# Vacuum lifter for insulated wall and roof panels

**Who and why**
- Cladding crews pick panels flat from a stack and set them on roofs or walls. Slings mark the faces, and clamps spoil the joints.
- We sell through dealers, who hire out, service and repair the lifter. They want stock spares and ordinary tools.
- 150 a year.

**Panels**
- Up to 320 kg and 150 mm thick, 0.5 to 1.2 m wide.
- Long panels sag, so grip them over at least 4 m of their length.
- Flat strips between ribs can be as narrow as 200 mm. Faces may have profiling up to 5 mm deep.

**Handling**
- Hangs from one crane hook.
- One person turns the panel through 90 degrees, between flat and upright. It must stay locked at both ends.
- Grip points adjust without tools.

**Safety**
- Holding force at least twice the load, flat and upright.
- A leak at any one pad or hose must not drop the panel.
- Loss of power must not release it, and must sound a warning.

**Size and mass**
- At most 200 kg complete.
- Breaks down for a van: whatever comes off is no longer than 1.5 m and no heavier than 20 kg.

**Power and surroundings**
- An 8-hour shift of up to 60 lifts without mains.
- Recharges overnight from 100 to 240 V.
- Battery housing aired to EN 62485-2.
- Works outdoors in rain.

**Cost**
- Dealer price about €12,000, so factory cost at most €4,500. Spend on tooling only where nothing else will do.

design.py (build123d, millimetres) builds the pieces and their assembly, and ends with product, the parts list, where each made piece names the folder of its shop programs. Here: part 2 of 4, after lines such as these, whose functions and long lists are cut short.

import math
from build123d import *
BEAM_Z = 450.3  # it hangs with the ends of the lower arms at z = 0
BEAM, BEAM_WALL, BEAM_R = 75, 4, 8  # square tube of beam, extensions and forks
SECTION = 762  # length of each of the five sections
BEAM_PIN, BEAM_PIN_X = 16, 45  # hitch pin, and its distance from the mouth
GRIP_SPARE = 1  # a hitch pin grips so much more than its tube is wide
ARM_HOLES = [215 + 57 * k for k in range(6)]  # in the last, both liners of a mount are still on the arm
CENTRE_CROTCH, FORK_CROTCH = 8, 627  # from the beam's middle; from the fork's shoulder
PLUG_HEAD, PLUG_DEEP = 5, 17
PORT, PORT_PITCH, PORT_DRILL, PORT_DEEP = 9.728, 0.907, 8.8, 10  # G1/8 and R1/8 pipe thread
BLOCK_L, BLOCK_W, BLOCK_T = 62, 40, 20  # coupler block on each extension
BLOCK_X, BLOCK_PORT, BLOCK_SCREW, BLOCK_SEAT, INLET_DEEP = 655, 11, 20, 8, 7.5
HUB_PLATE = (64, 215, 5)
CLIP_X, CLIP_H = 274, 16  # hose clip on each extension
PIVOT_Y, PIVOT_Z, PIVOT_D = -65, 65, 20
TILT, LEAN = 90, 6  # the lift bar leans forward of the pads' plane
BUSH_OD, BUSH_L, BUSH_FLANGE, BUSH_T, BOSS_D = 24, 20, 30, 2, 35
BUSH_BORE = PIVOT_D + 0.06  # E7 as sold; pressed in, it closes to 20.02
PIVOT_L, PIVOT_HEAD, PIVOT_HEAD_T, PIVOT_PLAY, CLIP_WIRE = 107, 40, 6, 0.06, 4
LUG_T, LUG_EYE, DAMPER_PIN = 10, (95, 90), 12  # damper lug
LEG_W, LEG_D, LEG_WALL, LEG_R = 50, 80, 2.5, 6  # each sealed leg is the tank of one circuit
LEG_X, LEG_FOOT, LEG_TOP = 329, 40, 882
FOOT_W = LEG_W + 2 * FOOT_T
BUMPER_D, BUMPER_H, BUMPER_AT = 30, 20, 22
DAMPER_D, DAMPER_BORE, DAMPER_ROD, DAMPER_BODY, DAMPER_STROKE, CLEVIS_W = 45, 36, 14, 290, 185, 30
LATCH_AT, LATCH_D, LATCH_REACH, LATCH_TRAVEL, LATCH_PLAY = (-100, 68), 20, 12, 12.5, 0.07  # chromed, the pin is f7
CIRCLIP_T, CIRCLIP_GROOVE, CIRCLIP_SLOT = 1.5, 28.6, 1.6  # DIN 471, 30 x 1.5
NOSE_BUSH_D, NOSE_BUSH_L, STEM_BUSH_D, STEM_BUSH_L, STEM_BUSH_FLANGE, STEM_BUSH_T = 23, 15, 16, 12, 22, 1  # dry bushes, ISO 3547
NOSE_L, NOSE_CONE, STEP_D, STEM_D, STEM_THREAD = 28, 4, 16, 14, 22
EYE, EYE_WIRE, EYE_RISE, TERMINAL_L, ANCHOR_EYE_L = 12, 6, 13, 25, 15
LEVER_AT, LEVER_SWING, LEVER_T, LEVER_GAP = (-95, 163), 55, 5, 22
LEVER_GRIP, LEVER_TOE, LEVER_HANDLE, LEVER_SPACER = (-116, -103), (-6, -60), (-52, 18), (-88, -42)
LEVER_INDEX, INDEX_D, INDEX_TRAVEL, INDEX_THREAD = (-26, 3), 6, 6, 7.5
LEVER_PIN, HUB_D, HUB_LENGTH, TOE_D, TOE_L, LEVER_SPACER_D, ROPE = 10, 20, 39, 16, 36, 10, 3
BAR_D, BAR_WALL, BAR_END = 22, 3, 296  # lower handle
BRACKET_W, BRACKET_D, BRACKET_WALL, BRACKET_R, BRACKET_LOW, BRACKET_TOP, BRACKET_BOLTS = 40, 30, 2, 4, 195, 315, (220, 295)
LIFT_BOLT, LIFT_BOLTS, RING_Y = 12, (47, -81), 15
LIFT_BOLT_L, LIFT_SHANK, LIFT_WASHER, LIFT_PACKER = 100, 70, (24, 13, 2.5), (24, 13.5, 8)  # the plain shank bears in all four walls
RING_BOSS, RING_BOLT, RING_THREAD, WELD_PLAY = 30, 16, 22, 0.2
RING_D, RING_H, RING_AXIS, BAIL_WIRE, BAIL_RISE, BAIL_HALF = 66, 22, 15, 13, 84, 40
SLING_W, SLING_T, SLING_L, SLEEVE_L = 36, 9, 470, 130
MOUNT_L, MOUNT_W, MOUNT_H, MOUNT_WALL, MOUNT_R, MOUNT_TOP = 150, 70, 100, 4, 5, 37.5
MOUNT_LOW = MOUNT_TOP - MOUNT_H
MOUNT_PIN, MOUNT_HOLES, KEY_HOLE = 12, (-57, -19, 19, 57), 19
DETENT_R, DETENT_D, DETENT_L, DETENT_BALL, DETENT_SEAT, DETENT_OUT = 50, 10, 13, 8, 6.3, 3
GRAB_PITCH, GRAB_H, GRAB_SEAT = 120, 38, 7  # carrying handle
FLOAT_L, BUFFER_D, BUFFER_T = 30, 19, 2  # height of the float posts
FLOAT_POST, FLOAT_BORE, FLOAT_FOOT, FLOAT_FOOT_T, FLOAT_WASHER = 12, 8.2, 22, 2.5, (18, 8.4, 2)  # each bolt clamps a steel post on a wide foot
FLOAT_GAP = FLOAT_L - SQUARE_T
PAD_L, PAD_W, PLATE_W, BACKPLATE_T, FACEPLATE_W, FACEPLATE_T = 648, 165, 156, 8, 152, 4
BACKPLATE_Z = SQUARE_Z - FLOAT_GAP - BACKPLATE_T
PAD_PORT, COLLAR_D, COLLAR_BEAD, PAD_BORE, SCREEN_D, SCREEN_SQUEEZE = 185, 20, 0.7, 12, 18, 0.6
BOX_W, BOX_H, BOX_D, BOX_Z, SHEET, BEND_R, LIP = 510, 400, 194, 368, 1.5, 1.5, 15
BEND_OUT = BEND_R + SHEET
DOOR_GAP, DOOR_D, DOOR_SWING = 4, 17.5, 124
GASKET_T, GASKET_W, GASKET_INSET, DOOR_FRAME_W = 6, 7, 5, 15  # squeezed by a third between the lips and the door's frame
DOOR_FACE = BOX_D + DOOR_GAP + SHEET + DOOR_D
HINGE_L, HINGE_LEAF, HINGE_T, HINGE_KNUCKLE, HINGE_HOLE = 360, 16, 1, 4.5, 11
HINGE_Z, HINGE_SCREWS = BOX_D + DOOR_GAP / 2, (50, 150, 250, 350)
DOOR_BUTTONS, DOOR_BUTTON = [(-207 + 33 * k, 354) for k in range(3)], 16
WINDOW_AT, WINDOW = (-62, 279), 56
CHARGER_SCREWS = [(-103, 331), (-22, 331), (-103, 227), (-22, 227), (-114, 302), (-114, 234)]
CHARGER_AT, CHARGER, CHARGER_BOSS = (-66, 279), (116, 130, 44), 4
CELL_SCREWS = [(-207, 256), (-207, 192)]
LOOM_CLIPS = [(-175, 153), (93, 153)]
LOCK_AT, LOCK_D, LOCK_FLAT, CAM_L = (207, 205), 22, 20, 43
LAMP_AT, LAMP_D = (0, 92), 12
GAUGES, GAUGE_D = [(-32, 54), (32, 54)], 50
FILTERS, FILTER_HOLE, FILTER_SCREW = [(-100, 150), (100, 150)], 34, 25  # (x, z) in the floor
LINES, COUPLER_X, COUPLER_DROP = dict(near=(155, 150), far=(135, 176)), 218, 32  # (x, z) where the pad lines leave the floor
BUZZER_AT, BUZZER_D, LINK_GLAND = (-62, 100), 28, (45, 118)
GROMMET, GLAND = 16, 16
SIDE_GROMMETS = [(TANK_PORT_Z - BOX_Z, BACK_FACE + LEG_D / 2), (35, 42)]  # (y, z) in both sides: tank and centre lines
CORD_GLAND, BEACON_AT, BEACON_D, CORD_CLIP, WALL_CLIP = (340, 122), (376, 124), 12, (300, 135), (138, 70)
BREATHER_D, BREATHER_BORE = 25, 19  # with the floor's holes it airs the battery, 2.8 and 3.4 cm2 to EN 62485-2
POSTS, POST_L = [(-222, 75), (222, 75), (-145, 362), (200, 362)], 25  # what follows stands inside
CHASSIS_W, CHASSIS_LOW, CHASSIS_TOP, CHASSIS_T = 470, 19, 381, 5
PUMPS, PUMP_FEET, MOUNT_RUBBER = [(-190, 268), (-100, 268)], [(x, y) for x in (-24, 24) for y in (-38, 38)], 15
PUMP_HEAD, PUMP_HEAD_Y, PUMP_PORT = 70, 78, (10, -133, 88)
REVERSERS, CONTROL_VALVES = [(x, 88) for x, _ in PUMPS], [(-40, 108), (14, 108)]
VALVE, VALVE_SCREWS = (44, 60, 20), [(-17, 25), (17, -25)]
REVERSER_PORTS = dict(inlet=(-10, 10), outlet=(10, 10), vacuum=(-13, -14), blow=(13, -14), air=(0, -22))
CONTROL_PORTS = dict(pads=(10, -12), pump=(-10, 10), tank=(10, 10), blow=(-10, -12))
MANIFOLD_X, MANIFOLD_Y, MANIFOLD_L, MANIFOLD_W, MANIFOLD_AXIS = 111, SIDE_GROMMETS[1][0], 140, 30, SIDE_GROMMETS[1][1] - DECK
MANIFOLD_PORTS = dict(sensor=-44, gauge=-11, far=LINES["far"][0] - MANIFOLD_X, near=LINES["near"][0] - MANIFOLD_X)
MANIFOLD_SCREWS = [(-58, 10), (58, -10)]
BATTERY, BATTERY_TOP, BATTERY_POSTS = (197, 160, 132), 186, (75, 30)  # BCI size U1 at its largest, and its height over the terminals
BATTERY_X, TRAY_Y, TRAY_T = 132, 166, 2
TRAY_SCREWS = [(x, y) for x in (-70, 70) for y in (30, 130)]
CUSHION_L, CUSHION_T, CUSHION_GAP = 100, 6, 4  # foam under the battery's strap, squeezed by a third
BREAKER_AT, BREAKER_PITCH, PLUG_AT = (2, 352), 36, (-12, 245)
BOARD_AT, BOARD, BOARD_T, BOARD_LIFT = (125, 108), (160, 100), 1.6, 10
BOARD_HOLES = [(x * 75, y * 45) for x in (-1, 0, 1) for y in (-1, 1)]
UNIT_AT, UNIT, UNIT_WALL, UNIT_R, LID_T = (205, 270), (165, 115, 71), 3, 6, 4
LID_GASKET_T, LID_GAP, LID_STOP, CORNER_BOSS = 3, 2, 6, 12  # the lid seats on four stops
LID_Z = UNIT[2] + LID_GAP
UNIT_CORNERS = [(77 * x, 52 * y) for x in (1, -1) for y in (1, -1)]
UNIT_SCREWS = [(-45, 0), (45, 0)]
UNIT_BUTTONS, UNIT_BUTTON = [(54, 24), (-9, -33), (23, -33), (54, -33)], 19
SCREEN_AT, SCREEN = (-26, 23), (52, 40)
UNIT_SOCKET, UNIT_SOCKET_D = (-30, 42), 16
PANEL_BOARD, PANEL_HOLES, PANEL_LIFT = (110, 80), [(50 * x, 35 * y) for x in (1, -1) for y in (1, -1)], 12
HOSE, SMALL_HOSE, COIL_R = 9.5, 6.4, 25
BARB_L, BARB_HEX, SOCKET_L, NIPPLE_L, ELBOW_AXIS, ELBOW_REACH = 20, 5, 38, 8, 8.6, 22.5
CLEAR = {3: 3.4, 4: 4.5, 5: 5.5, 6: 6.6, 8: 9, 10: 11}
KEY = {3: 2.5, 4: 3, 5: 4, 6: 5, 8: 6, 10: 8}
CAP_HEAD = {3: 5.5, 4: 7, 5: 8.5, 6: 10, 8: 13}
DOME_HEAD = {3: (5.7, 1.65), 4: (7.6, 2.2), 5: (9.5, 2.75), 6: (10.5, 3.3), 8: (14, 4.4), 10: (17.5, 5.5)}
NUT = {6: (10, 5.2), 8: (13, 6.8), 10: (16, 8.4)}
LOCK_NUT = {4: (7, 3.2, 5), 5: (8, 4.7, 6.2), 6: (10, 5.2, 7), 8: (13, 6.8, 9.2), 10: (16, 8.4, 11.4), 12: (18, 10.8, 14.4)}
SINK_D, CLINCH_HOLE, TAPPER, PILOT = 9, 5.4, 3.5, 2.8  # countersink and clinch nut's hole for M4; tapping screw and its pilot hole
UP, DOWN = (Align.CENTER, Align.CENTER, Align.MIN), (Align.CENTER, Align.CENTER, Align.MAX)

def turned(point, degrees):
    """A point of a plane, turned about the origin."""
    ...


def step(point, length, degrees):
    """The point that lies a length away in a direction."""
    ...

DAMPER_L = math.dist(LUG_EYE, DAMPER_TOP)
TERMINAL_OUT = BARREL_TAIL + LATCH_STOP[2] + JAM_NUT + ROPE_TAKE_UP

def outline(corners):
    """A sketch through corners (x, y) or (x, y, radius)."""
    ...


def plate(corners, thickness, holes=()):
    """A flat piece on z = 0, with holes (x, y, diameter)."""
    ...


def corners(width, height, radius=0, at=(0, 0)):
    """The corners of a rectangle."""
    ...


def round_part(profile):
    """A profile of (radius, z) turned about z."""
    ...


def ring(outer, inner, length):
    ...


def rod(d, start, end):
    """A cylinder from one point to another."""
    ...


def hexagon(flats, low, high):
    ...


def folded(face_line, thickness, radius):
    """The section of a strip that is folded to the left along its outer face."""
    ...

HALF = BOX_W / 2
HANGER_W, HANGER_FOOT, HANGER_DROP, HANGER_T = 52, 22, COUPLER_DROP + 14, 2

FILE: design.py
HANGER_Z = sum(z for _, z in LINES.values()) / 2
HANGER_HOLES = [(COUPLER_DROP, z - HANGER_Z, 10) for _, z in LINES.values()]


def make_coupler_hanger():
    with BuildPart() as hanger:
        extrude(folded([(0, HANGER_FOOT), (0, 0), (HANGER_DROP, 0)], HANGER_T, HANGER_T), amount=HANGER_W / 2, both=True)
        for x, z, d in HANGER_HOLES:
            add(rod(d, (x, 0, z), (x, HANGER_T, z)), mode=Mode.SUBTRACT)
    return hanger.part


DOOR_HOLES = [*[(*at, DOOR_BUTTON + 0.2) for at in DOOR_BUTTONS], *[(*at, CLEAR[4]) for at in CHARGER_SCREWS], *[(*at, CLEAR[3]) for at in CELL_SCREWS],
              *[(*at, CLEAR[5]) for at in LOOM_CLIPS], (*LAMP_AT, LAMP_D + 0.2), *[(*at, GAUGE_D + 0.5) for at in GAUGES]]


def door_cutouts():
    with BuildSketch() as cuts:
        for x, y, d in DOOR_HOLES:
            with Locations((x, y)):
                Circle(d / 2)
        with Locations(WINDOW_AT):
            RectangleRounded(WINDOW, WINDOW, 3)
        with BuildSketch(mode=Mode.PRIVATE) as latch_hole:
            Circle(LOCK_D / 2 + 0.1)
            Rectangle(LOCK_FLAT + 0.2, LOCK_FLAT + 0.2, mode=Mode.INTERSECT)
        with Locations(LOCK_AT):
            add(latch_hole.sketch)
    return cuts.sketch


def make_door():
    """A shallow pan; its face is z = 0 and its four flanges point to -z."""
    pan = lambda low, high: folded([(high, -DOOR_D), (high, 0), (low, 0), (low, -DOOR_D)], SHEET, BEND_R)
    with BuildPart() as door:
        extrude(Plane.XZ.offset(-BEND_OUT) * pan(-HALF, HALF), amount=BOX_H - 2 * BEND_OUT, dir=(0, 1, 0))
        extrude(Plane.YZ * pan(0, BOX_H), amount=HALF - BEND_OUT, both=True)
        extrude(door_cutouts(), amount=SHEET, dir=(0, 0, -1), mode=Mode.SUBTRACT)
        for y in HINGE_SCREWS:
            z = HINGE_Z + HINGE_HOLE - DOOR_FACE
            add(rod(PILOT, (-HALF, y, z), (SHEET - HALF, y, z)), mode=Mode.SUBTRACT)
    return door.part


def border(inset, width, thickness):
    """A flat frame that lies so far inside the enclosure's outline."""
    with BuildPart() as frame:
        with BuildSketch():
            RectangleRounded(BOX_W - 2 * inset, BOX_H - 2 * inset, 2)
            RectangleRounded(BOX_W - 2 * (inset + width), BOX_H - 2 * (inset + width), 2, mode=Mode.SUBTRACT)
        extrude(amount=thickness)
    return frame.part


def make_door_frame():  # welded onto the pan's rim
    return border(0, DOOR_FRAME_W, SHEET)


def make_door_gasket():
    return border(GASKET_INSET, GASKET_W, GASKET_T)


def make_window_pane():
    return plate(corners(WINDOW + 12, WINDOW + 12, 4), 3)


moved = lambda places, offsets: [(x + dx, y + dy) for x, y in places for dx, dy in offsets]
MANIFOLD_FIXINGS = moved([(-MANIFOLD_X, MANIFOLD_Y), (MANIFOLD_X, MANIFOLD_Y)], MANIFOLD_SCREWS)
HOLD_W, HOLD_TAB, HOLD_SCREW = 30, 19, 11  # battery strap; its screw's height in the tray's lip
HOLD_TOP = TRAY_T + BATTERY[1] + CUSHION_GAP + TRAY_T
HOLD_FOOT = HOLD_TOP + 11
PLUG_SCREWS, BREAKER_SCREWS = [(0, -12), (0, -28)], [(BREAKER_PITCH / 2, 0), (-BREAKER_PITCH / 2, 0)]
CHASSIS_TAPS = {3: moved([BOARD_AT], BOARD_HOLES) + moved([PLUG_AT], PLUG_SCREWS), 5: moved([(BATTERY_X, TRAY_Y)], TRAY_SCREWS),
                4: moved(PUMPS, PUMP_FEET) + moved(REVERSERS + CONTROL_VALVES, VALVE_SCREWS) + MANIFOLD_FIXINGS + moved([BREAKER_AT], BREAKER_SCREWS) + [(BATTERY_X, TRAY_Y + HOLD_FOOT)]}


def make_chassis():
    y = SIDE_GROMMETS[0][0]
    side = [(CHASSIS_W / 2, CHASSIS_LOW, 6), (CHASSIS_W / 2, y - 15, 3), (CHASSIS_W / 2 - 25, y - 15, 6), (CHASSIS_W / 2 - 25, y + 15, 6), (CHASSIS_W / 2, y + 15, 3), (CHASSIS_W / 2, CHASSIS_TOP, 6)]
    holes = [(*at, CLEAR[8]) for at in POSTS] + [(*at, d) for d, places in CHASSIS_TAPS.items() for at in places]
    return plate(side + [(-x, y, r) for x, y, r in side[::-1]], CHASSIS_T, holes)


def make_manifold():
    """One passage, tapped at both ends, and four G1/8 ports into it."""
    with BuildPart() as bar:
        Box(MANIFOLD_L, MANIFOLD_W, MANIFOLD_W, align=UP)
        add(rod(PORT_DRILL, (-MANIFOLD_L / 2, 0, MANIFOLD_AXIS), (MANIFOLD_L / 2, 0, MANIFOLD_AXIS)), mode=Mode.SUBTRACT)
        for end in (1, -1):
            add(rod(PORT, (end * MANIFOLD_L / 2, 0, MANIFOLD_AXIS), (end * (MANIFOLD_L / 2 - PORT_DEEP), 0, MANIFOLD_AXIS)), mode=Mode.SUBTRACT)
        with Locations(*[(x, 0, MANIFOLD_W) for x in MANIFOLD_PORTS.values()]):
            Hole(PORT / 2, PORT_DEEP)
            Hole(PORT_DRILL / 2, MANIFOLD_W - MANIFOLD_AXIS)
        with Locations(*MANIFOLD_SCREWS):
            Hole(CLEAR[4] / 2)
    return bar.part


TRAY_W, TRAY_BACK, TRAY_D, TRAY_LIP, TRAY_EAR, TRAY_EARS = BATTERY[0] - 1, 150, BATTERY[2] + 10, 18, 40, (25, 140)
TRAY_LINE = [(TRAY_LIP, TRAY_D), (0, TRAY_D), (0, 0), (TRAY_BACK, 0)]
TRAY_OUT = TRAY_W / 2 + 2 * TRAY_T


def make_battery_tray():
    """Back with two ears, shelf and front lip."""
    with BuildPart() as tray:
        extrude(Plane.YZ * folded(TRAY_LINE, TRAY_T, TRAY_T), amount=TRAY_W / 2, both=True)
        ears = folded([(-TRAY_OUT, TRAY_EAR), (-TRAY_OUT, 0), (TRAY_OUT, 0), (TRAY_OUT, TRAY_EAR)], TRAY_T, TRAY_T)
        extrude(Plane.XZ.offset(-TRAY_EARS[0]) * ears, amount=TRAY_EARS[1] - TRAY_EARS[0], dir=(0, 1, 0))
        with Locations(*TRAY_SCREWS):
            Hole(CLEAR[5] / 2, TRAY_T)
        with Locations((0, HOLD_SCREW, TRAY_D)):
            Hole(CLINCH_HOLE / 2, TRAY_T)
    return tray.part


HOLD_END = HOLD_SCREW - 8


def make_battery_strap():
    """Down the front and over the top of the battery; its foot is screwed to the chassis."""
    with BuildPart() as strap:
        for line in ([(HOLD_TOP, 10), (HOLD_TOP, TRAY_D + TRAY_T), (HOLD_END, TRAY_D + TRAY_T)], [(HOLD_TOP - TRAY_T, 20), (HOLD_TOP - TRAY_T, 0), (HOLD_TOP + HOLD_TAB, 0)]):
            extrude(Plane.YZ * folded(line, TRAY_T, TRAY_T), amount=HOLD_W / 2, both=True)
        with Locations((0, HOLD_SCREW, TRAY_D + TRAY_T), (0, HOLD_FOOT, TRAY_T)):
            Hole(CLEAR[4] / 2, TRAY_T)
    return strap.part


def make_battery_cushion():
    return plate(corners(HOLD_W, CUSHION_L, 2), CUSHION_T)


def make_main_board():
    return plate(corners(*BOARD, 3), BOARD_T, [(*at, 3.2) for at in BOARD_HOLES])


# ---------------------------------------------------------------- control unit
def case_room():
    """The inside of the case, between its corner bosses."""
    with BuildSketch() as room:
        RectangleRounded(UNIT[0] - 2 * UNIT_WALL, UNIT[1] - 2 * UNIT_WALL, UNIT_R - UNIT_WALL)
        with Locations(*UNIT_CORNERS):
            Circle(CORNER_BOSS / 2, mode=Mode.SUBTRACT)
    return room.sketch


def make_control_case():
    with BuildPart() as case:
        with BuildSketch():
            RectangleRounded(*UNIT[:2], UNIT_R)
        extrude(amount=UNIT[2])
        extrude(Plane.XY.offset(UNIT_WALL) * case_room(), amount=UNIT[2], mode=Mode.SUBTRACT)
        with Locations(*PANEL_HOLES):
            Cylinder(4, PANEL_LIFT, align=UP)
        with Locations(*[(*at, LID_Z) for at in UNIT_CORNERS]):
            Cylinder(LID_STOP / 2, LID_GAP, align=DOWN)
            Hole(PILOT / 2, 16)
        with Locations(*[(*at, PANEL_LIFT) for at in PANEL_HOLES]):
            Hole(1.15, PANEL_LIFT - UNIT_WALL)
        with Locations(*UNIT_SCREWS):
            Hole(CLEAR[5] / 2, UNIT_WALL)
        add(rod(UNIT_SOCKET_D + 0.3, (-UNIT[0] / 2, *UNIT_SOCKET), (UNIT_WALL - UNIT[0] / 2, *UNIT_SOCKET)), mode=Mode.SUBTRACT)
    return case.part


def make_lid_gasket():
    with BuildPart() as gasket:
        add(plate(corners(*UNIT[:2], UNIT_R), LID_GASKET_T, [(*at, LID_STOP) for at in UNIT_CORNERS]))
        extrude(case_room(), amount=LID_GASKET_T, mode=Mode.SUBTRACT)
    return gasket.part


def make_control_lid():
    holes = [(*at, TAPPER + 0.4) for at in UNIT_CORNERS] + [(*at, UNIT_BUTTON + 0.3) for at in UNIT_BUTTONS]
    with BuildPart() as lid:
        add(plate(corners(*UNIT[:2], UNIT_R), LID_T, holes))
        with BuildSketch():
            with Locations(SCREEN_AT):
                RectangleRounded(*SCREEN, 2)
        extrude(amount=LID_T, mode=Mode.SUBTRACT)
    return lid.part


def make_panel_board():
    return plate(corners(*PANEL_BOARD, 3), BOARD_T, [(*at, 3.2) for at in PANEL_HOLES])


# ---------------------------------------------------------------- standard fasteners
def shank(d, length, start=0):
    return round_part([(0, start), (d / 2, start), (d / 2, 0.5 - length), (d / 2 - 0.5, -length), (0, -length)])


def make_cap_screw(d, length):
    with BuildPart() as screw:
        Cylinder(CAP_HEAD[d] / 2, d, align=UP)
        chamfer(screw.edges().sort_by(Axis.Z)[-1], 0.1 * d)
        add(shank(d, length))
        add(hexagon(KEY[d], 0.45 * d, d), mode=Mode.SUBTRACT)
    return screw.part


def make_button_screw(d, length):
    across, high = DOME_HEAD[d]
    with BuildPart() as screw:
        add(round_part([(0, 0), (across / 2, 0), (across / 2, 0.15 * high), (0.42 * across, 0.55 * high), (0.22 * across, high), (0, high)]))
        add(shank(d, length))
        add(hexagon(0.6 * d, 0.3 * high, high), mode=Mode.SUBTRACT)
    return screw.part


def make_set_screw(d, length):
    with BuildPart() as screw:
        add(shank(d, length))
        add(hexagon(d / 2, -0.6 * d, 0), mode=Mode.SUBTRACT)
    return screw.part


def make_sunk_screw(length):
    with BuildPart() as screw:
        add(round_part([(0, 0), (SINK_D / 2 - 0.02, 0), (2, -2.48), (2, 0.4 - length), (1.6, -length), (0, -length)]))
        add(hexagon(2.5, -1.8, 0), mode=Mode.SUBTRACT)
    return screw.part


def make_tapping_screw(d, length):
    with BuildPart() as screw:
        add(round_part([(0, -length), (0.1 * d, -length), (d / 2, 0.8 * d - length), (d / 2, 0), (0.95 * d, 0), (0.95 * d, 0.45 * d), (0.63 * d, 0.83 * d), (0, 0.83 * d)]))
        with Locations((0, 0, 0.83 * d)):
            Box(d, 0.22 * d, d, mode=Mode.SUBTRACT)
            Box(0.22 * d, d, d, mode=Mode.SUBTRACT)
    return screw.part


def make_lift_bolt():
    with BuildPart() as bolt:
        add(hexagon(18, 0, 7.5))
        add(shank(LIFT_BOLT, LIFT_BOLT_L))
    return bolt.part


def make_eye_bolt(length):
    """Its collar seats on z = 0; the eye lies in x and z."""
    with BuildPart() as bolt:
        with Locations((0, 0, EYE_RISE)):
            Torus((EYE + EYE_WIRE) / 2, EYE_WIRE / 2, rotation=(90, 0, 0))
        Cone(7, 5, 4, align=UP)
        add(shank(8, length))
    return bolt.part


def make_circlip():
    inner, width, lug, gap = CIRCLIP_GROOVE / 2, 3.5, 5, 4.2
    with BuildPart() as clip:
        with BuildSketch():
            with Locations((0, 0.2 * width)):
                Circle(inner + 0.8 * width)
            with Locations((0, -inner)):
                Rectangle(gap + 8, 2 * lug)
            Circle(inner + lug, mode=Mode.INTERSECT)
            Circle(inner, mode=Mode.SUBTRACT)
            with Locations((0, -inner)):
                Rectangle(gap, 3 * lug, mode=Mode.SUBTRACT)
            with Locations((0, -inner - lug / 2)), GridLocations(gap + 4, 0, 2, 1):
                Circle(1, mode=Mode.SUBTRACT)  # for the pliers
        extrude(amount=CIRCLIP_T)
    return clip.part


def make_dowel(d, length):
    return round_part([(0, 0), (0.4 * d, 0), (d / 2, 0.1 * d), (d / 2, length - 0.1 * d), (0.4 * d, length), (0, length)])


def make_lock_nut(d):
    flats, body, high = LOCK_NUT[d]
    with BuildPart() as nut:
        add(hexagon(flats, 0, body))
        add(round_part([(0, body), (0.47 * flats, body), (0.4 * flats, high), (0, high)]))
        Hole(d / 2)
    return nut.part


def make_nut(d, high=None):
    with BuildPart() as nut:
        add(hexagon(NUT[d][0], 0, high or NUT[d][1]))
        Hole(d / 2)
    return nut.part


def make_clinch_nut():
    return round_part([(2, -0.9), (CLINCH_HOLE / 2, -0.9), (CLINCH_HOLE / 2, 0), (3.95, 0), (3.95, 2), (2, 2)])


def make_shoulder_screw(d, length, thread, head, high, tail):
    """ISO 7379; the shoulder, ground 0.03 under size, seats on z = 0."""
    with BuildPart() as screw:
        add(round_part([(0, 0), (d / 2 - 0.015, 0), (d / 2 - 0.015, length), (head / 2, length), (head / 2, length + high - 0.6), (head / 2 - 0.6, length + high), (0, length + high)]))
        add(shank(thread, tail))
        add(hexagon(d / 2, length + 0.4 * high, length + high), mode=Mode.SUBTRACT)
    return screw.part


def make_stud():
    return round_part([(0, 0), (3, 0), (3, 24.4), (2.4, 25), (0, 25)])


def make_post():
    with BuildPart() as post:
        add(hexagon(13, 0, POST_L))
        Hole(4)
    return post.part


def make_board_standoff():
    with BuildPart() as post:
        add(hexagon(5.5, 0, BOARD_LIFT))
        add(shank(3, 6))
        with Locations((0, 0, BOARD_LIFT)):
            Hole(1.5, 7)
    return post.part


def make_r_clip():
    grip, loop, bend, y = (PIVOT_D + CLIP_WIRE) / 2 + 0.05, 2.4 * CLIP_WIRE, 2 * CLIP_WIRE, 3.2 * CLIP_WIRE
    x = math.sqrt((grip + bend) ** 2 - y ** 2)
    back = -x - math.sqrt((bend + loop) ** 2 - (y - loop) ** 2)
    f, g, tip = loop / (loop + bend), grip / (grip + bend), 78 + back - loop - CLIP_WIRE / 2
    with BuildPart() as clip:
        with BuildLine() as wire:
            Line((tip, 0), (back, 0))
            a = TangentArc((back, 0), (back + f * (-x - back), loop + f * (y - loop)), tangent=(-1, 0))
            b = TangentArc(a @ 1, (-g * x, g * y), tangent=a % 1)
            c = TangentArc(b @ 1, (g * x, g * y), tangent=b % 1)
            TangentArc(c @ 1, (x + 0.77 * bend, y - 0.64 * bend), tangent=c % 1)
        with BuildSketch(Plane((tip, 0, 0), z_dir=(-1, 0, 0))):
            Circle(CLIP_WIRE / 2)
        sweep(path=wire.line)
    return clip.part


# ---------------------------------------------------------------- bought mechanical units
PIN_TIP, PIN_BALL, BALL_OUT, BALL_BEHIND = 11.5, 5, 1.3, 2.15
KNOB_SEAT = [(0, 14), (5, 14), (5, 10), (4, 10), (4, 3)]  # the knob is moulded round this head


def make_hitch_pin(d, grip):
    """Its collar seats on z = 0; a ball stands out behind the grip until the button is pressed."""
    r, tip = d / 2 - 0.03, -grip - PIN_TIP
    with BuildPart() as pin:
        add(round_part([*KNOB_SEAT, (0.7 * d, 3), (0.7 * d, 0), (r, 0), (r, tip + 1), (r - 1, tip), (0, tip)]))
        add(rod(PIN_BALL + 0.04, (r - PIN_BALL - 0.5, 0, -grip - BALL_BEHIND), (d, 0, -grip - BALL_BEHIND)), mode=Mode.SUBTRACT)
    return pin.part


def make_pin_ball(d, grip):
    with BuildPart() as ball:
        with Locations(((d - PIN_BALL) / 2 + BALL_OUT, 0, -grip - BALL_BEHIND)):
            Sphere(PIN_BALL / 2)
    return ball.part


def make_pin_knob():
    """Finger flange and push button."""
    return round_part([*KNOB_SEAT, (7.5, 3), (7.5, 22), (13, 25), (13, 28), (4, 28), (4, 34), (10, 34), (10, 36), (6, 39), (0, 39)])


def make_tube_plug(width, height, wall, radius):
    with BuildPart() as plug:
        with BuildSketch():
            RectangleRounded(width, height, radius)
        extrude(amount=PLUG_HEAD)
        fillet(plug.faces().sort_by(Axis.Z)[-1].edges(), 2)
        with BuildSketch():
            RectangleRounded(width - 2 * wall, height - 2 * wall, radius - wall)
            RectangleRounded(width - 2 * wall - 4, height - 2 * wall - 4, 1, mode=Mode.SUBTRACT)
        extrude(amount=-PLUG_DEEP)
    return plug.part


def make_handle_plug():
    """Three thin fins bend over in the tube."""
    tip, stem = BAR_D / 2 - BAR_WALL + 0.25, BAR_D / 2 - BAR_WALL - 2
    fins = [corner for z in (-3, -6, -9) for corner in ((stem, z), (tip, z), (tip, z - 0.4), (stem, z - 1))]
    return round_part([(0, 1.5), (BAR_D / 2 - 1, 1.5), (BAR_D / 2, 0.8), (BAR_D / 2, 0), (stem, 0), *fins, (stem, -11), (stem - 1.2, -11), (stem - 1.2, 0), (0, 0)])


def make_hinge_bush():
    seat = (BUSH_OD + 0.045) / 2  # s7, in a bore reamed to H7
    return round_part([(BUSH_BORE / 2, BUSH_T), (BUSH_FLANGE / 2, BUSH_T), (BUSH_FLANGE / 2, 0), (seat, 0), (seat, 1 - BUSH_L), (BUSH_OD / 2 - 0.3, -BUSH_L), (BUSH_BORE / 2, -BUSH_L)])


def make_nose_bush():  # a wrapped bush is sold oversize and takes its size from the H7 bore
    lead = 1
    with BuildPart() as bush:
        Cylinder(NOSE_BUSH_D / 2, NOSE_BUSH_L, align=UP)
        chamfer(bush.edges().filter_by(GeomType.CIRCLE), lead, lead * math.tan(math.radians(20)), reference=bush.faces().filter_by(GeomType.CYLINDER)[0])
        Cylinder(LATCH_D / 2, 3 * NOSE_BUSH_L, mode=Mode.SUBTRACT)
        chamfer(bush.edges().filter_by(GeomType.CIRCLE).filter_by(lambda e: abs(e.radius - LATCH_D / 2) < 0.01), 0.3)
        with Locations((0, -NOSE_BUSH_D / 2, 0)):
            Box(0.1 + 0.008 * NOSE_BUSH_D, NOSE_BUSH_D, 3 * NOSE_BUSH_L, mode=Mode.SUBTRACT)  # the joint
    return bush.part


def make_stem_bush():
    lead = 0.6
    with BuildPart() as bush:
        with Locations((0, 0, STEM_BUSH_T - STEM_BUSH_L)):
            Cylinder(STEM_BUSH_D / 2, STEM_BUSH_L, align=UP)
        chamfer(bush.edges().filter_by(GeomType.CIRCLE).sort_by(Axis.Z)[0], lead, lead * math.tan(math.radians(20)), reference=bush.faces().filter_by(GeomType.CYLINDER)[0])
        Cylinder(STEM_BUSH_FLANGE / 2, STEM_BUSH_T, align=UP)
        Cylinder(STEM_D / 2, 3 * STEM_BUSH_L, mode=Mode.SUBTRACT)
        fillet(bush.edges().filter_by(GeomType.CIRCLE).group_by(Axis.Z)[-1].sort_by(SortBy.RADIUS)[0], 0.9 * STEM_BUSH_T)  # the bend
        with Locations((0, -STEM_BUSH_FLANGE / 2, 0)):
            Box(0.1 + 0.008 * STEM_BUSH_D, STEM_BUSH_FLANGE, 3 * STEM_BUSH_L, mode=Mode.SUBTRACT)  # the joint
    return bush.part


def make_bumper():
    return round_part([(0, -12), (4, -12), (4, 0), (BUMPER_D / 2, 0), (BUMPER_D / 2 - 1, BUMPER_H, 3), (0, BUMPER_H)])


def clevis():
    """A fork about the x axis; its root is toward +z."""
    with BuildPart() as fork:
        with BuildSketch(Plane.YZ):
            Circle(13)
            Rectangle(26, 40, align=(Align.CENTER, Align.MIN))
            Circle(DAMPER_PIN / 2, mode=Mode.SUBTRACT)
        extrude(amount=CLEVIS_W / 2 - 0.1, both=True)
        Box(LUG_T + 1, 30, 62, mode=Mode.SUBTRACT)
    return fork.part


PISTON_Z, PISTON_H = 70, 16


def make_damper_body():
    with BuildPart() as body:
        add(clevis())
        add(round_part([(0, 40), (DAMPER_D / 2, 40, 3), (DAMPER_D / 2, DAMPER_BODY, 3), (DAMPER_ROD / 2 + 0.05, DAMPER_BODY), (DAMPER_ROD / 2 + 0.05, PISTON_Z + PISTON_H + DAMPER_STROKE - 4),
                        (DAMPER_BORE / 2, PISTON_Z + PISTON_H + DAMPER_STROKE - 4), (DAMPER_BORE / 2, PISTON_Z - 4), (0, PISTON_Z - 4)]))
    return body.part


def make_damper_rod():
    with BuildPart() as part:
        add(rod(DAMPER_BORE - 0.1, (0, 0, PISTON_Z), (0, 0, PISTON_Z + PISTON_H)))
        add(rod(DAMPER_ROD, (0, 0, PISTON_Z), (0, 0, DAMPER_L - 35)))
        with Locations(Location((0, 0, DAMPER_L), (180, 0, 0))):
            add(clevis())
    return part.part


def make_ring_bolt():
    """Bolt, bush and washers of the swivel hoist ring."""
    low, top = RING_AXIS - RING_H / 2 - 0.2, RING_AXIS + RING_H / 2 + 0.2
    with BuildPart() as bolt:
        add(round_part([(0, 0), (24, 0), (24, low), (16, low), (16, top), (31, top), (31, top + 5), (12, top + 5), (12, top + 15), (0, top + 15)]))
        add(shank(RING_BOLT, RING_THREAD))
        add(hexagon(14, top + 6, top + 15), mode=Mode.SUBTRACT)
    return bolt.part


def make_ring_swivel():
    with BuildPart() as swivel:
        Cylinder(RING_D / 2, RING_H)
        Cylinder(6, 2 * BAIL_HALF + 13, rotation=(0, 90, 0))
        Hole(16.1)
    return swivel.part


def make_ring_bail():
    with BuildPart() as bail:
        with BuildLine(Plane.XZ) as path:
            FilletPolyline((-BAIL_HALF, 8), (-BAIL_HALF, 24), (-26, BAIL_RISE), (26, BAIL_RISE), (BAIL_HALF, 24), (BAIL_HALF, 8), radius=9)
        with BuildSketch(Plane((-BAIL_HALF, 0, 8))):
            Circle(BAIL_WIRE / 2)
        sweep(path=path.line)
        with Locations((BAIL_HALF, 0, 0), (-BAIL_HALF, 0, 0)):
            Cylinder(13, BAIL_WIRE + 0.4, rotation=(0, 90, 0))
            Cylinder(6.1, BAIL_WIRE + 1, rotation=(0, 90, 0), mode=Mode.SUBTRACT)
    return bail.part


def make_sling():
    """An endless round sling, doubled through the bail, whose bar is the x axis."""
    with BuildPart() as sling:
        with BuildSketch(Plane.YZ):
            with Locations((0, SLING_L / 2)):
                SlotCenterToCenter(SLING_L, BAIL_WIRE + 2 * SLING_T, rotation=90)
                SlotCenterToCenter(SLING_L, BAIL_WIRE + 0.1, rotation=90, mode=Mode.SUBTRACT)
        extrude(amount=SLING_W / 2, both=True)
        fillet(sling.faces().filter_by(Plane.YZ).edges(), 4)
    return sling.part


def make_sling_sleeve():
    with BuildPart() as sleeve:
        with BuildSketch(Plane.XY.offset(SLING_L - SLEEVE_L)):
            RectangleRounded(SLING_W + 12, BAIL_WIRE + 2 * SLING_T + 6, 12)
            RectangleRounded(SLING_W, BAIL_WIRE + 2 * SLING_T, 4, mode=Mode.SUBTRACT)
        extrude(amount=SLEEVE_L)
    return sleeve.part


def make_index_body():
    with BuildPart() as body:
        add(hexagon(14, 0, 6))
        add(shank(12, INDEX_THREAD))
        Hole(INDEX_D / 2 + 0.02)
    return body.part

def make_index_pin():
    """Drawn back in its rest position."""
    return round_part([(0, -INDEX_THREAD), (INDEX_D / 2 - 0.5, -INDEX_THREAD), (INDEX_D / 2 - 0.02, 0.5 - INDEX_THREAD), (INDEX_D / 2 - 0.02, 6 + INDEX_TRAVEL), (6, 6 + INDEX_TRAVEL), (6, 20), (11, 23), (11, 29, 3), (0, 29)])


def make_detent_body():
    """Its collar seats on z = 0 and the ball looks to +z."""
    return round_part([(0, -DETENT_L), (DETENT_D / 2 - 0.5, -DETENT_L), (DETENT_D / 2 + 0.02, 1 - DETENT_L), (DETENT_D / 2 + 0.02, 0), (5.5, 0), (5.5, 1), (3.5, 1), (DETENT_BALL / 2 + 0.05, 0),
                       (DETENT_BALL / 2 + 0.05, -7), (0, -7)])


def make_detent_ball():
    with BuildPart() as ball:
        with Locations((0, 0, DETENT_OUT - DETENT_BALL / 2)):
            Sphere(DETENT_BALL / 2)
    return ball.part


def make_float_spring():
    wire, small, large, turns = 1.6, 7.3, 11, 4
    rise = FLOAT_GAP - FLOAT_FOOT_T - wire
    with BuildPart() as spring:
        with BuildLine() as coil:
            Helix(rise / turns, rise, small, center=(0, 0, wire / 2), cone_angle=math.degrees(math.atan((large - small) / rise)))
        with BuildSketch(Plane(coil.line @ 0, z_dir=coil.line % 0)):
            Circle(wire / 2)
        sweep(path=coil.line, is_frenet=True)
    return spring.part


def make_float_buffer():
    return round_part([(0, 0), (BUFFER_D / 2, 0), (BUFFER_D / 2 - 0.5, BUFFER_T), (0, BUFFER_T)])


def make_carrying_handle():
    half = GRAB_PITCH / 2
    with BuildPart() as handle:
        with BuildSketch(Plane.XZ):
            add(outline([(-half - 11, 0), (-half + 12, 0), (-half + 16, GRAB_H - 11, 8), (half - 16, GRAB_H - 11, 8), (half - 12, 0), (half + 11, 0), (half + 11, 16, 4), (half - 12, GRAB_H, 10), (12 - half, GRAB_H, 10), (-half - 11, 16, 4)]))
        extrude(amount=13, both=True)
        with Locations((half, 0, GRAB_H), (-half, 0, GRAB_H)):
            CounterBoreHole(CLEAR[6] / 2, 5.5, GRAB_H - GRAB_SEAT)
    return handle.part


# ---------------------------------------------------------------- bought vacuum parts
def barb(start=0, d=7):
    """A hose tail along +z; the hose slides over it."""
    tail = [(0, start), (d / 2 - 0.5, start), (d / 2 - 0.5, start + 8), (d / 2, start + 8), (d / 2 - 0.5, start + 14), (d / 2, start + 14), (d / 2 - 0.7, start + BARB_L), (0, start + BARB_L)]
    return round_part(tail)


def make_hose_barb(d=7):  # pipe threads are made up with sealant, and each hose has an ear clamp on its tail; neither is drawn
    with BuildPart() as fitting:
        add(hexagon(14, 0, BARB_HEX))
        add(shank(PORT, 7))
        add(barb(BARB_HEX, d))
        Hole(d / 2 - 1.5)
    return fitting.part


def make_female_barb():
    with BuildPart() as fitting:
        add(hexagon(14, 0, 10))
        add(barb(10))
        Hole(2)
        Cylinder(PORT / 2, 8, align=UP, mode=Mode.SUBTRACT)
    return fitting.part


def make_elbow():
    """R1/8, drawn screwed home in a face at z = 0; the tail points to +x."""
    with BuildPart() as elbow:
        add(shank(PORT, 6, 2))
        with Locations((0, 0, 2)):
            Box(11, 11, 12, align=UP)
        with Locations(Location((0, 0, ELBOW_AXIS), (0, 90, 0))):
            add(barb(ELBOW_REACH - BARB_L))
        add(rod(4, (0, 0, -6), (0, 0, ELBOW_AXIS + 2)), mode=Mode.SUBTRACT)
        add(rod(4, (0, 0, ELBOW_AXIS), (ELBOW_REACH, 0, ELBOW_AXIS)), mode=Mode.SUBTRACT)
    return elbow.part


COUPLING_LOCK = [(4, 0), (4, -8), (3.5, -8.5), (3.5, -10.5), (4, -10.7)]  # the socket's latch lies in the plug's groove


def make_coupling_socket():
    with BuildPart() as socket:
        add(hexagon(16, 0, 10))
        add(shank(PORT, 8))
        add(round_part([(0, 10), (7.5, 10), (7.5, 20), (9, 20), (9, SOCKET_L - 1), (8, SOCKET_L), (0, SOCKET_L)]))
        Hole(2.5)
        add(round_part([(r, SOCKET_L + z) for r, z in ((0, 0), *COUPLING_LOCK, (4, -16), (0, -16))]), mode=Mode.SUBTRACT)
    return socket.part


def make_coupling_plug():
    with BuildPart() as plug:
        add(hexagon(13, 0, NIPPLE_L))
        add(round_part([(0, 0), *COUPLING_LOCK, (4, -13), (3.4, -15), (0, -15)]))
        add(barb(NIPPLE_L))
        Hole(2)
    return plug.part


def make_hose_clip():
    with BuildPart() as clip:
        with BuildSketch(Plane.YZ):
            add(outline([(-21, 0), (21, 0), (21, CLIP_H + 2, 6), (-21, CLIP_H + 2, 6)]))
            with Locations((BLOCK_PORT, BLOCK_T / 2), (-BLOCK_PORT, BLOCK_T / 2)):
                Circle(HOSE / 2 + 0.25, mode=Mode.SUBTRACT)
        extrude(amount=7, both=True)
        with Locations((0, 0, CLIP_H + 2)):
            CounterBoreHole(CLEAR[4] / 2, 4, 2)
    return clip.part


def make_filter_screen():
    with BuildPart() as screen:
        Cylinder(SCREEN_D / 2, 0.5, align=UP)
        with GridLocations(3, 3, 3, 3):
            Box(2, 2, 2, mode=Mode.SUBTRACT)
    return screen.part


PUMP_AXIS, PUMP_CASE, PUMP_TOP = 37, 78, 98


def make_pump_motor():
    """Motor can on its foot plate; the shaft lies along y."""
    with BuildPart() as motor:
        with BuildSketch():
            RectangleRounded(62, 2 * PUMP_HEAD_Y - PUMP_HEAD, 4)
            with Locations(*PUMP_FEET):
                Circle(CLEAR[4] / 2, mode=Mode.SUBTRACT)
        extrude(amount=3)
        with Locations((0, 0, 3)):
            Box(24, 60, 12, align=UP)
        add(rod(60, (0, 8 - PUMP_HEAD_Y + PUMP_HEAD / 2 + 4, PUMP_AXIS), (0, PUMP_HEAD_Y - PUMP_HEAD / 2 - 12, PUMP_AXIS)))
        add(rod(34, (0, PUMP_HEAD / 2 - PUMP_HEAD_Y, PUMP_AXIS), (0, PUMP_HEAD_Y - PUMP_HEAD / 2, PUMP_AXIS)))
        add(armature(0.05), mode=Mode.SUBTRACT)
    return motor.part


def armature(play):
    with BuildPart() as rotor:
        for d, half in ((42 + 10 * play, 24 + 2 * play), (8 + play, PUMP_HEAD_Y - PUMP_HEAD / 2 - 0.2 + 4 * play)):
            add(rod(d, (0, -half, PUMP_AXIS), (0, half, PUMP_AXIS)))
    return rotor.part


def make_pump_rotor():  # each end of its shaft works one head; the eccentrics and diaphragms are left out
    return armature(0)


def make_pump_heads():
    """Two crankcases with their diaphragm heads, joined by the suction and pressure tubes."""
    with BuildPart() as heads:
        for y in (PUMP_HEAD_Y, -PUMP_HEAD_Y):
            with BuildSketch(Plane.XZ.offset(-y)):
                add(outline([(-31, 5, 28), (31, 5, 28), (31, PUMP_CASE - 10), (-31, PUMP_CASE - 10)]))
            extrude(amount=PUMP_HEAD / 2, both=True)
            with BuildSketch(Plane.XY.offset(PUMP_CASE - 10)):
                with Locations((0, y)):
                    RectangleRounded(PUMP_HEAD, PUMP_HEAD, 8)
            extrude(amount=PUMP_TOP - PUMP_CASE + 10)
            with Locations((0, y, PUMP_TOP)):
                with GridLocations(54, 54, 2, 2):
                    Cylinder(4, 3, align=UP)  # head screws
        for x in (PUMP_PORT[0], -PUMP_PORT[0]):
            add(rod(HOSE, (x, -PUMP_HEAD_Y, PUMP_PORT[2]), (x, PUMP_HEAD_Y, PUMP_PORT[2])))
            with Locations(Location((x, PUMP_PORT[1] + BARB_L, PUMP_PORT[2]), (90, 0, 0))):
                add(barb())
    return heads.part


def make_pump_mount():
    return round_part([(0, -5), (2, -5), (2, 0), (7.5, 0), (6.5, MOUNT_RUBBER / 2), (7.5, MOUNT_RUBBER), (2, MOUNT_RUBBER), (2, MOUNT_RUBBER - 6), (0, MOUNT_RUBBER - 6)])


def valve_body(tails, tapped=()):
    with BuildPart() as body:
        Box(*VALVE, align=UP)
        for at in tails:
            with Locations((*at, VALVE[2])):
                add(hexagon(12, 0, BARB_HEX))
                add(barb(BARB_HEX))
        for at in tapped:
            with Locations((*at, VALVE[2])):
                Hole(PORT / 2, 9)
        with Locations(*VALVE_SCREWS):
            Hole(CLEAR[4] / 2)
    return body.part


def make_reverser_body():
    return valve_body([at for name, at in REVERSER_PORTS.items() if name != "vacuum"], [REVERSER_PORTS["vacuum"]])


def make_silencer():
    """Flat, with a sintered disc in its hexagon."""
    with BuildPart() as silencer:
        add(hexagon(14, 0, 6))
        add(shank(PORT, 8))
        Hole(3, 9)
        add(round_part([(0, 4), (6, 4), (6, 7), (5, 8), (0, 8)]))
    return silencer.part


def make_control_valve_body():
    return valve_body(CONTROL_PORTS.values())


def make_valve_coil():
    with BuildPart() as coil:
        with Locations((0, VALVE[1] / 2 + 15, 1)):
            Box(26, 30, 28, align=UP)
        fillet(coil.edges().filter_by(Axis.Y), 3)
    return coil.part


CHECK_L = 22


def make_check_valve():
    with BuildPart() as valve:
        add(hexagon(13, 0, CHECK_L))
        add(shank(PORT, 7))
        add(barb(CHECK_L))
        Hole(2)
    return valve.part


def make_vacuum_sensor():
    with BuildPart() as sensor:
        add(hexagon(12, 0, 12))
        add(shank(PORT, 7))
        with Locations((0, 0, 12)):
            Box(30, 30, 26, align=UP)
        with Locations((0, 3, 38)):
            Box(24, 14, 1, mode=Mode.SUBTRACT)  # display
    return sensor.part


FILTER_H, FILTER_R = 42, 20


def make_filter_head():
    """Stands on the floor; its neck passes through it, its outlet points up and its inlet along x."""
    with BuildPart() as head:
        with BuildSketch():
            SlotCenterToCenter(2 * FILTER_SCREW, 14, rotation=90)
            Circle(21)
            with Locations((0, FILTER_SCREW), (0, -FILTER_SCREW)):
                Circle(2, mode=Mode.SUBTRACT)
        extrude(amount=8)
        Cylinder(FILTER_R, FILTER_H, align=UP)
        add(round_part([(0, 0), (16, 0), (16, -14), (13, -14), (13, -22), (8, -22), (8, -44), (0, -44)]))  # neck and element
        with Locations((0, 0, FILTER_H), Location((FILTER_R - 1, 0, MANIFOLD_Y - SHEET), (0, 90, 0))):
            add(barb())
    return head.part


def make_filter_bowl():
    return round_part([(13, -14), (16, -14), (16, -48), (6, -60), (4, -60), (4, -78), (0, -78), (0, -57), (5, -57), (13, -47)])


GAUGE_DEPTH = 24


def make_gauge_case():
    """Panel gauge: the bezel seats on z = 0, the clamp ring behind the door, and the tail points to -z."""
    r = GAUGE_D / 2
    with BuildPart() as case:
        add(round_part([(0, -1), (r - 2, -1), (r - 2, 6), (r + 1, 6), (r + 3.5, 3), (r + 3.5, 0), (r, 0), (r, -GAUGE_DEPTH), (0, -GAUGE_DEPTH)]))
        with Locations(Location((0, 0, -GAUGE_DEPTH), (180, 0, 0))):
            add(barb(0, 5))
    return case.part


def make_gauge_dial():
    with BuildPart() as dial:
        with Locations((0, 0, -1)):
            Cylinder(GAUGE_D / 2 - 2.1, 1, align=UP)
        with PolarLocations(19, 11, -45, 270, endpoint=True):
            Box(4, 0.8, 1, mode=Mode.SUBTRACT)
        extrude(outline([(-5, 2), (-5, -2), (17, -6)]), amount=1, dir=(0, 0, 1))  # pointer
    return dial.part


def make_gauge_clamp():
    return ring(GAUGE_D + 9, GAUGE_D, 6)


def make_breather():
    """A hood over the bore sheds the rain; it opens toward -y."""
    with BuildPart() as vent:
        add(round_part([(0, -9), (BREATHER_D / 2, -9), (BREATHER_D / 2, 0), (17, 0), (17, 20, 5), (0, 20)]))
        add(rod(BREATHER_BORE, (0, 0, -9), (0, 0, 17)), mode=Mode.SUBTRACT)
        with Locations((0, -10, 2)):
            Box(BREATHER_BORE, 20, 15, align=UP, mode=Mode.SUBTRACT)
    return vent.part


# ---------------------------------------------------------------- bought electrical parts and door fittings
def make_panel_nut(d, flats):
    with BuildPart() as nut:
        add(hexagon(flats, 0, 3))
        Hole(d / 2)
    return nut.part


BUTTON_DEPTH = 33


def make_push_button(d):
    r = d / 2
    with BuildPart() as button:
        add(round_part([(0, 2.3), (r - 2, 2.3), (r - 2, 1.2), (r - 1.6, 1.2), (r - 1.6, 2), (r + 0.6, 2), (r + 1.4, 1.2), (r + 1.4, 0), (r, 0), (r, -15), (r - 1, -15), (r - 1, -26), (0, -26)]))
        with Locations((-2, 0, -26), (2, 0, -26)):
            Box(0.5, 2.8, BUTTON_DEPTH - 26, align=DOWN)
    return button.part


def make_lift_lamp():
    return round_part([(0, 5), (7, 5, 3), (8.5, 0), (LAMP_D / 2, 0), (LAMP_D / 2, -24), (0, -24)])


def make_strobe():
    with BuildPart() as strobe:
        Box(30, 44, 22, align=UP)
        fillet(strobe.edges().group_by(Axis.Z)[1:][0] + strobe.edges().group_by(Axis.Z)[-1], 6)
        add(shank(BEACON_D, 9))
    return strobe.part


def make_buzzer():
    with BuildPart() as buzzer:
        add(round_part([(0, -14), (BUZZER_D / 2, -14), (BUZZER_D / 2, 0), (22, 0), (22, 24, 3), (0, 24)]))
        with Locations((0, 0, 24)):
            Hole(4, 6)
    return buzzer.part


def make_gland():
    with BuildPart() as gland:
        add(hexagon(19, 0, 14))
        add(round_part([(0, 14), (9, 14), (8, 22, 3), (0, 22)]))
        add(shank(GLAND, 8))
        Hole(3.6)
    return gland.part


def make_grommet():
    return round_part([(5, 2), (10, 2, 0.8), (10, 0), (GROMMET / 2, 0), (GROMMET / 2, -SHEET), (9.5, -SHEET), (GROMMET / 2 - 0.5, -SHEET - 2), (5, -SHEET - 2)])


LOOM_D, LOOM_OFF = 20, 18


def make_p_clip():
    """Its screw is the z axis; the bundle runs along y."""
    with BuildPart() as clip:
        with BuildSketch(Plane.XZ):
            with Locations((LOOM_OFF, LOOM_D / 2 + 1.5)):
                Circle(LOOM_D / 2 + 1.5)
            with Locations((-6, 0)):
                Rectangle(LOOM_OFF + 6, 1.6, align=(Align.MIN, Align.MIN))
            with Locations((LOOM_OFF, LOOM_D / 2 + 1.5)):
                Circle(LOOM_D / 2, mode=Mode.SUBTRACT)
        extrude(amount=6, both=True)
        Hole(2.65)
    return clip.part


def make_battery():
    with BuildPart() as battery:
        with BuildSketch(Plane.XZ):
            RectangleRounded(BATTERY[0], BATTERY[2], 6)
        extrude(amount=-BATTERY[1])
        fillet(battery.faces().filter_by(Plane.XZ).edges(), 3)
        with BuildSketch(Plane.XZ.offset(-BATTERY[1])):  # bolt terminals under their rubber boots
            with Locations(BATTERY_POSTS, (-BATTERY_POSTS[0], BATTERY_POSTS[1])):
                RectangleRounded(24, 28, 6)
        extrude(amount=BATTERY[1] - BATTERY_TOP)
    return battery.part


def make_breaker():
    with BuildPart() as breaker:
        with BuildSketch():
            SlotCenterToCenter(BREAKER_PITCH, 12)
            with Locations(*BREAKER_SCREWS):
                Circle(CLEAR[4] / 2, mode=Mode.SUBTRACT)
        extrude(amount=2)
        Box(22, 32, 20, align=UP)
        with Locations((0, 8, 20), (0, -8, 20)):
            Cylinder(2.5, 10, align=UP)
    return breaker.part


PLUG_L, PLUG_POLE, PLUG_CLAMP = 42, 5, 14


def make_battery_plug(fixed):
    """One half of the two-pole plug, which runs from its mating face to -y."""
    with BuildPart() as plug:
        with Locations((0, -PLUG_L / 2, 0)):
            Box(36, PLUG_L, 16, align=UP)
        with Locations((0, -26, 0)):
            with GridLocations(36, 5, 2, 5):
                Box(2, 2, 16, align=UP)  # finger ribs
        with Locations((0, -27, 16)):
            with GridLocations(10, 0, 2, 1):
                Box(2, 30, 2, align=DOWN, mode=Mode.SUBTRACT)  # valleys over the two contacts
        with Locations(*PLUG_SCREWS):
            Hole(CLEAR[3] / 2)
        with Locations((0, 0, 8)):  # the halves nest
            Box(30, 16, 10, mode=Mode.ADD if fixed else Mode.SUBTRACT)
    return plug.part


def make_plug_clamp():
    """A tongue, screwed to the plug's back, carries the clamp of its leads."""
    back = -PLUG_L - PLUG_CLAMP
    with BuildPart() as clamp:
        with Locations((0, back, 16)):
            Box(7, PLUG_CLAMP + 10, 1, align=(Align.CENTER, Align.MIN, Align.MIN))
        with BuildSketch(Plane.XZ.offset(-back)):
            with Locations((0, 9)):
                RectangleRounded(30, 14, 3)
            with Locations((PLUG_POLE, 8), (-PLUG_POLE, 8)):
                Circle(2.2, mode=Mode.SUBTRACT)
        extrude(amount=-7)
        with Locations((0, 6 - PLUG_L, 17), (10, back + 3.5, 16), (-10, back + 3.5, 16)):
            add(hexagon(5.5, 0, 2))
    return clamp.part


def make_charger():
    """Hangs behind the door on six bosses, which end at z = 0."""
    with BuildPart() as charger:
        with BuildSketch(Plane.XY.offset(-CHARGER_BOSS)):
            with Locations(CHARGER_AT):
                RectangleRounded(*CHARGER[:2], 6)
        extrude(amount=-CHARGER[2])
        with Locations(*CHARGER_SCREWS):
            Cylinder(4.5, CHARGER_BOSS, align=DOWN)
            Hole(2, 9)
    return charger.part


def make_cell_holder():
    with BuildPart() as holder:
        with BuildSketch():
            SlotCenterToCenter(CELL_SCREWS[0][1] - CELL_SCREWS[1][1], 10, rotation=90)
        extrude(amount=7)
        Box(30, 54, 20, align=UP)
        with Locations((0, 0, 2.5)):
            Box(26.5, 48.5, 20, align=UP, mode=Mode.SUBTRACT)
        with GridLocations(1, CELL_SCREWS[0][1] - CELL_SCREWS[1][1], 1, 2):
            Hole(1.5)
    return holder.part


def make_cell():
    with BuildPart() as cell:
        Box(26.5, 48.5, 17.5, align=UP)
        fillet(cell.edges().filter_by(Axis.Y), 2)
    return cell.part


def make_mains_plug():
    """NEMA 1-15P, wired on once the cord has passed its gland; the cord enters at z = 0."""
    with BuildPart() as plug:
        for z, width, deep in ((0, 10, 10), (-20, 14, 12), (-42, 28, 18)):
            with BuildSketch(Plane.XY.offset(z)):
                RectangleRounded(width, deep, 4)
        loft(ruled=True)
        with Locations((6.35, 0, -42), (-6.35, 0, -42)):
            Box(1.5, 6.3, 17, align=DOWN)
    return plug.part


def make_hinge_leaf(side):
    """A leaf of the piano hinge: the pin lies along y, and the leaf on z = 0 toward side."""
    with BuildPart() as leaf:
        with Locations((side * HINGE_LEAF / 2, 0, 0)):
            Box(HINGE_LEAF, HINGE_L, HINGE_T, align=UP)
        add(rod(HINGE_KNUCKLE, (0, -HINGE_L / 2, HINGE_KNUCKLE / 2), (0, HINGE_L / 2, HINGE_KNUCKLE / 2)))
        with Locations(*[(0, 20 * k + 10 - HINGE_L / 2, 0) for k in range(side > 0, HINGE_L // 20, 2)]):
            Box(HINGE_KNUCKLE + 0.6, 20.2, HINGE_KNUCKLE + 0.1, align=UP, mode=Mode.SUBTRACT)
        add(rod(2.5 + 0.03 * side, (0, -HINGE_L / 2, HINGE_KNUCKLE / 2), (0, HINGE_L / 2, HINGE_KNUCKLE / 2)), mode=Mode.SUBTRACT if side > 0 else Mode.ADD)
        with Locations(*[(side * HINGE_HOLE, y - BOX_H / 2) for y in HINGE_SCREWS]):
            Hole(TAPPER / 2 + 0.15)
    return leaf.part


LOCK_GRIP = DOOR_FACE - BOX_D + SHEET


def make_lock_housing():
    with BuildPart() as housing:
        Cylinder(LOCK_D / 2, LOCK_GRIP - 0.2, align=DOWN)
        Box(LOCK_FLAT, LOCK_FLAT, 2 * LOCK_GRIP, mode=Mode.INTERSECT)
        Cone(14, 12, 4, align=UP)
        Hole(6.05)
    return housing.part


def make_lock_insert():
    with BuildPart() as insert:
        add(rod(12, (0, 0, 4), (0, 0, -LOCK_GRIP)))
        with Locations((0, 0, -LOCK_GRIP)):
            Box(8, 8, 4, align=DOWN)
        with Locations((0, 0, 4)):
            Box(2, 10, 6, mode=Mode.SUBTRACT)
    return insert.part


def make_lock_cam():
    with BuildPart() as cam:
        with BuildSketch(Plane.XY.offset(-LOCK_GRIP)):
            add(outline([(-9, -9, 8), (CAM_L, -9, 4), (CAM_L, 9, 4), (-9, 9, 8)]))
            Rectangle(8, 8, mode=Mode.SUBTRACT)
        extrude(amount=-4)
        with BuildSketch(Plane.YZ.offset(15)):  # ramps that draw the door onto its gasket
            for side in (1, -1):
                add(outline([(4 * side, -LOCK_GRIP), (9 * side, -LOCK_GRIP), (9 * side, -LOCK_GRIP - 2.5)]))
        extrude(amount=CAM_L, dir=(1, 0, 0), mode=Mode.SUBTRACT)
    return cam.part


def make_screen():
    with BuildPart() as screen:
        Box(SCREEN[0] + 14, SCREEN[1] + 8, 7, align=DOWN)
        with BuildSketch():
            RectangleRounded(SCREEN[0] - 0.6, SCREEN[1] - 0.6, 2)
        extrude(amount=LID_T - 0.5)
    return screen.part


def make_link_socket():
    return round_part([(0, -14), (UNIT_SOCKET_D / 2, -14), (UNIT_SOCKET_D / 2, 0), (11, 0), (11, 3), (7, 3), (7, 12), (0, 12)])


LINK_PLUG_L = 52


def make_link_plug():
    return round_part([(7, 4), (11, 4), (11, 18), (9, 18), (9, 36), (5, LINK_PLUG_L), (0, LINK_PLUG_L), (0, 12), (7, 12)])


# ---------------------------------------------------------------- places
def point(place, *at):
    return (place * Pos(*at)).position


def way(place, *direction):
    return point(place, *direction) - place.position


def aimed(at, direction):
    """A place whose z axis looks in a direction."""
    return Plane(at, z_dir=direction).location


def sideways(x, at=(0, 0), toward=1):
    """For a side view drawn in (y, z): its thickness runs along x."""
    return Plane((x, *at), (0, 1, 0), (toward, 0, 0)).location


def facing(x, y, z):
    """For a front view drawn in (x, z): its thickness runs toward the operator."""
    return Plane((x, y, z), (1, 0, 0), (0, -1, 0)).location


def pair(base, inner, thickness):
    """Right and left side plates whose inner faces lie so far from the middle."""
    return [base * sideways(inner), base * sideways(-inner - thickness)]


def grid(base, places, z=0):
    return [base * Pos(x, y, z) for x, y in places]


def sag(place):
    """A hitch pin with its knob below hangs on its ball; the others rest on their collars."""
    return GRIP_SPARE * (way(place, 0, 0, 1).Z < 0)


def hung(place):
    return place * Pos(0, 0, sag(place))


SIDES, FLIP = (1, -1), Rot(180, 0, 0)
FRAME = Pos(0, 0, BEAM_Z)
HINGE = FRAME * Pos(0, PIVOT_Y, PIVOT_Z)
BAR = HINGE * Rot(LEAN, 0, 0)
EXTENSIONS = [FRAME * Rot(0, turn, 0) * Pos(SECTION / 2, 0, 0) for turn in (0, 180)]
FORKS = [place * Pos(SECTION, 0, 0) for place in EXTENSIONS]
FORK_X = 1.5 * SECTION + FORK_CROTCH
CROTCHES = [(CENTRE_CROTCH, 45), (-CENTRE_CROTCH, 135), (-CENTRE_CROTCH, 225), (CENTRE_CROTCH, 315), (FORK_X, 45), (FORK_X, 315), (-FORK_X, 135), (-FORK_X, 225)]
ARMS = [FRAME * Pos(x, 0, 0) * Rot(0, -angle, 0) * Rot(180 * (angle in (135, 315)), 0, 0) for x, angle in CROTCHES]
BEAM_PINS = [hung(FRAME * Pos(side * (n * SECTION - BEAM_PIN_X), 0, -BEAM / 2) * FLIP) for n in (0.5, 1.5) for side in SIDES]
BLOCKS = [place * facing(BLOCK_X, -BEAM / 2, 0) for place in EXTENSIONS]
CLIPS = [place * facing(CLIP_X, -BEAM / 2, 0) for place in EXTENSIONS]
HUB = FRAME * Plane((0, -BEAM / 2 - HUB_PLATE[2], 0), (0, 0, 1), (0, -1, 0)).location

# Each pad: its arm, the hole of the arm and of the mount that the pin joins, the side of the pin's knob, and the way its elbow points
SETTINGS = [(3, 4, 1, -1, -80), (1, 4, 1, -1, -30), (4, 4, 2, 1, 18), (5, 3, 2, -1, -10), (6, 4, 2, 1, -18), (7, 3, 2, 1, 15)]
REACHES = [ARM_HOLES[hole] - MOUNT_HOLES[own] for _, hole, own, *_ in SETTINGS]
MOUNTS = [FRAME * facing(CROTCHES[arm][0], 0, 0) * Rot(0, 0, CROTCHES[arm][1]) * Pos(reach, 0, 0) for (arm, *_), reach in zip(SETTINGS, REACHES)]
PADS = [facing(*mount.position) * Rot(0, 0, 180 * (mount.position.X > 0)) for mount in MOUNTS]
MOUNT_PINS = [hung(mount * Plane((MOUNT_HOLES[own], side * MOUNT_W / 2, 0), (1, 0, 0), (0, side, 0)).location) for mount, (_, _, own, side, _) in zip(MOUNTS, SETTINGS)]
PAD_TOP = BACKPLATE_Z + BACKPLATE_T
PAD_ELBOWS = [pad * Pos(PAD_PORT, 0, PAD_TOP) * Rot(0, 0, setting[4]) for pad, setting in zip(PADS, SETTINGS)]
HANDLED = (3, 5)  # the lower fork mounts carry handles
DETENT_PLACES = [mount * Pos(DETENT_R, 0, MOUNT_LOW) * FLIP for mount in MOUNTS]

LEGS = [BAR * Plane((side * LEG_X, -LEG_D / 2, 0), (0, 0, 1), (-side, 0, 0)).location for side in SIDES]
STRAPS = [BAR * sideways(side * LEG_X - LEG_W / 2) for side in SIDES]
on_strap = lambda strap, hole, out=0: strap * aimed((*step(hole[0], out, hole[1]), LEG_W / 2), (*turned((1, 0), hole[1]), 0))
LATCHES = [BAR * sideways(side * (LEG_X - FOOT_W / 2), LATCH_AT, side) for side in SIDES]
LATCH_BUSHES = [place * Rot(0, 0, side * math.degrees(math.atan2(-LATCH_AT[0], LATCH_AT[1]))) for place, side in zip(LATCHES, SIDES)]  # their joints lie square to the load
TERMINALS = [place * FLIP * Pos(0, 0, TERMINAL_OUT) for place in LATCHES]
LEVER_PLACE = BAR * Pos(0, *LEVER_AT)
ANCHOR_EYES = [LEVER_PLACE * sideways(side * TOE_L / 2, LEVER_TOE, side) for side in SIDES]
LEVER_OUT, BRACKET_OUT = LEVER_GAP / 2 + LEVER_T, BRACKET_W / 2 + LEVER_T
INDEX = LEVER_PLACE * sideways(-BRACKET_OUT, LEVER_INDEX, -1)
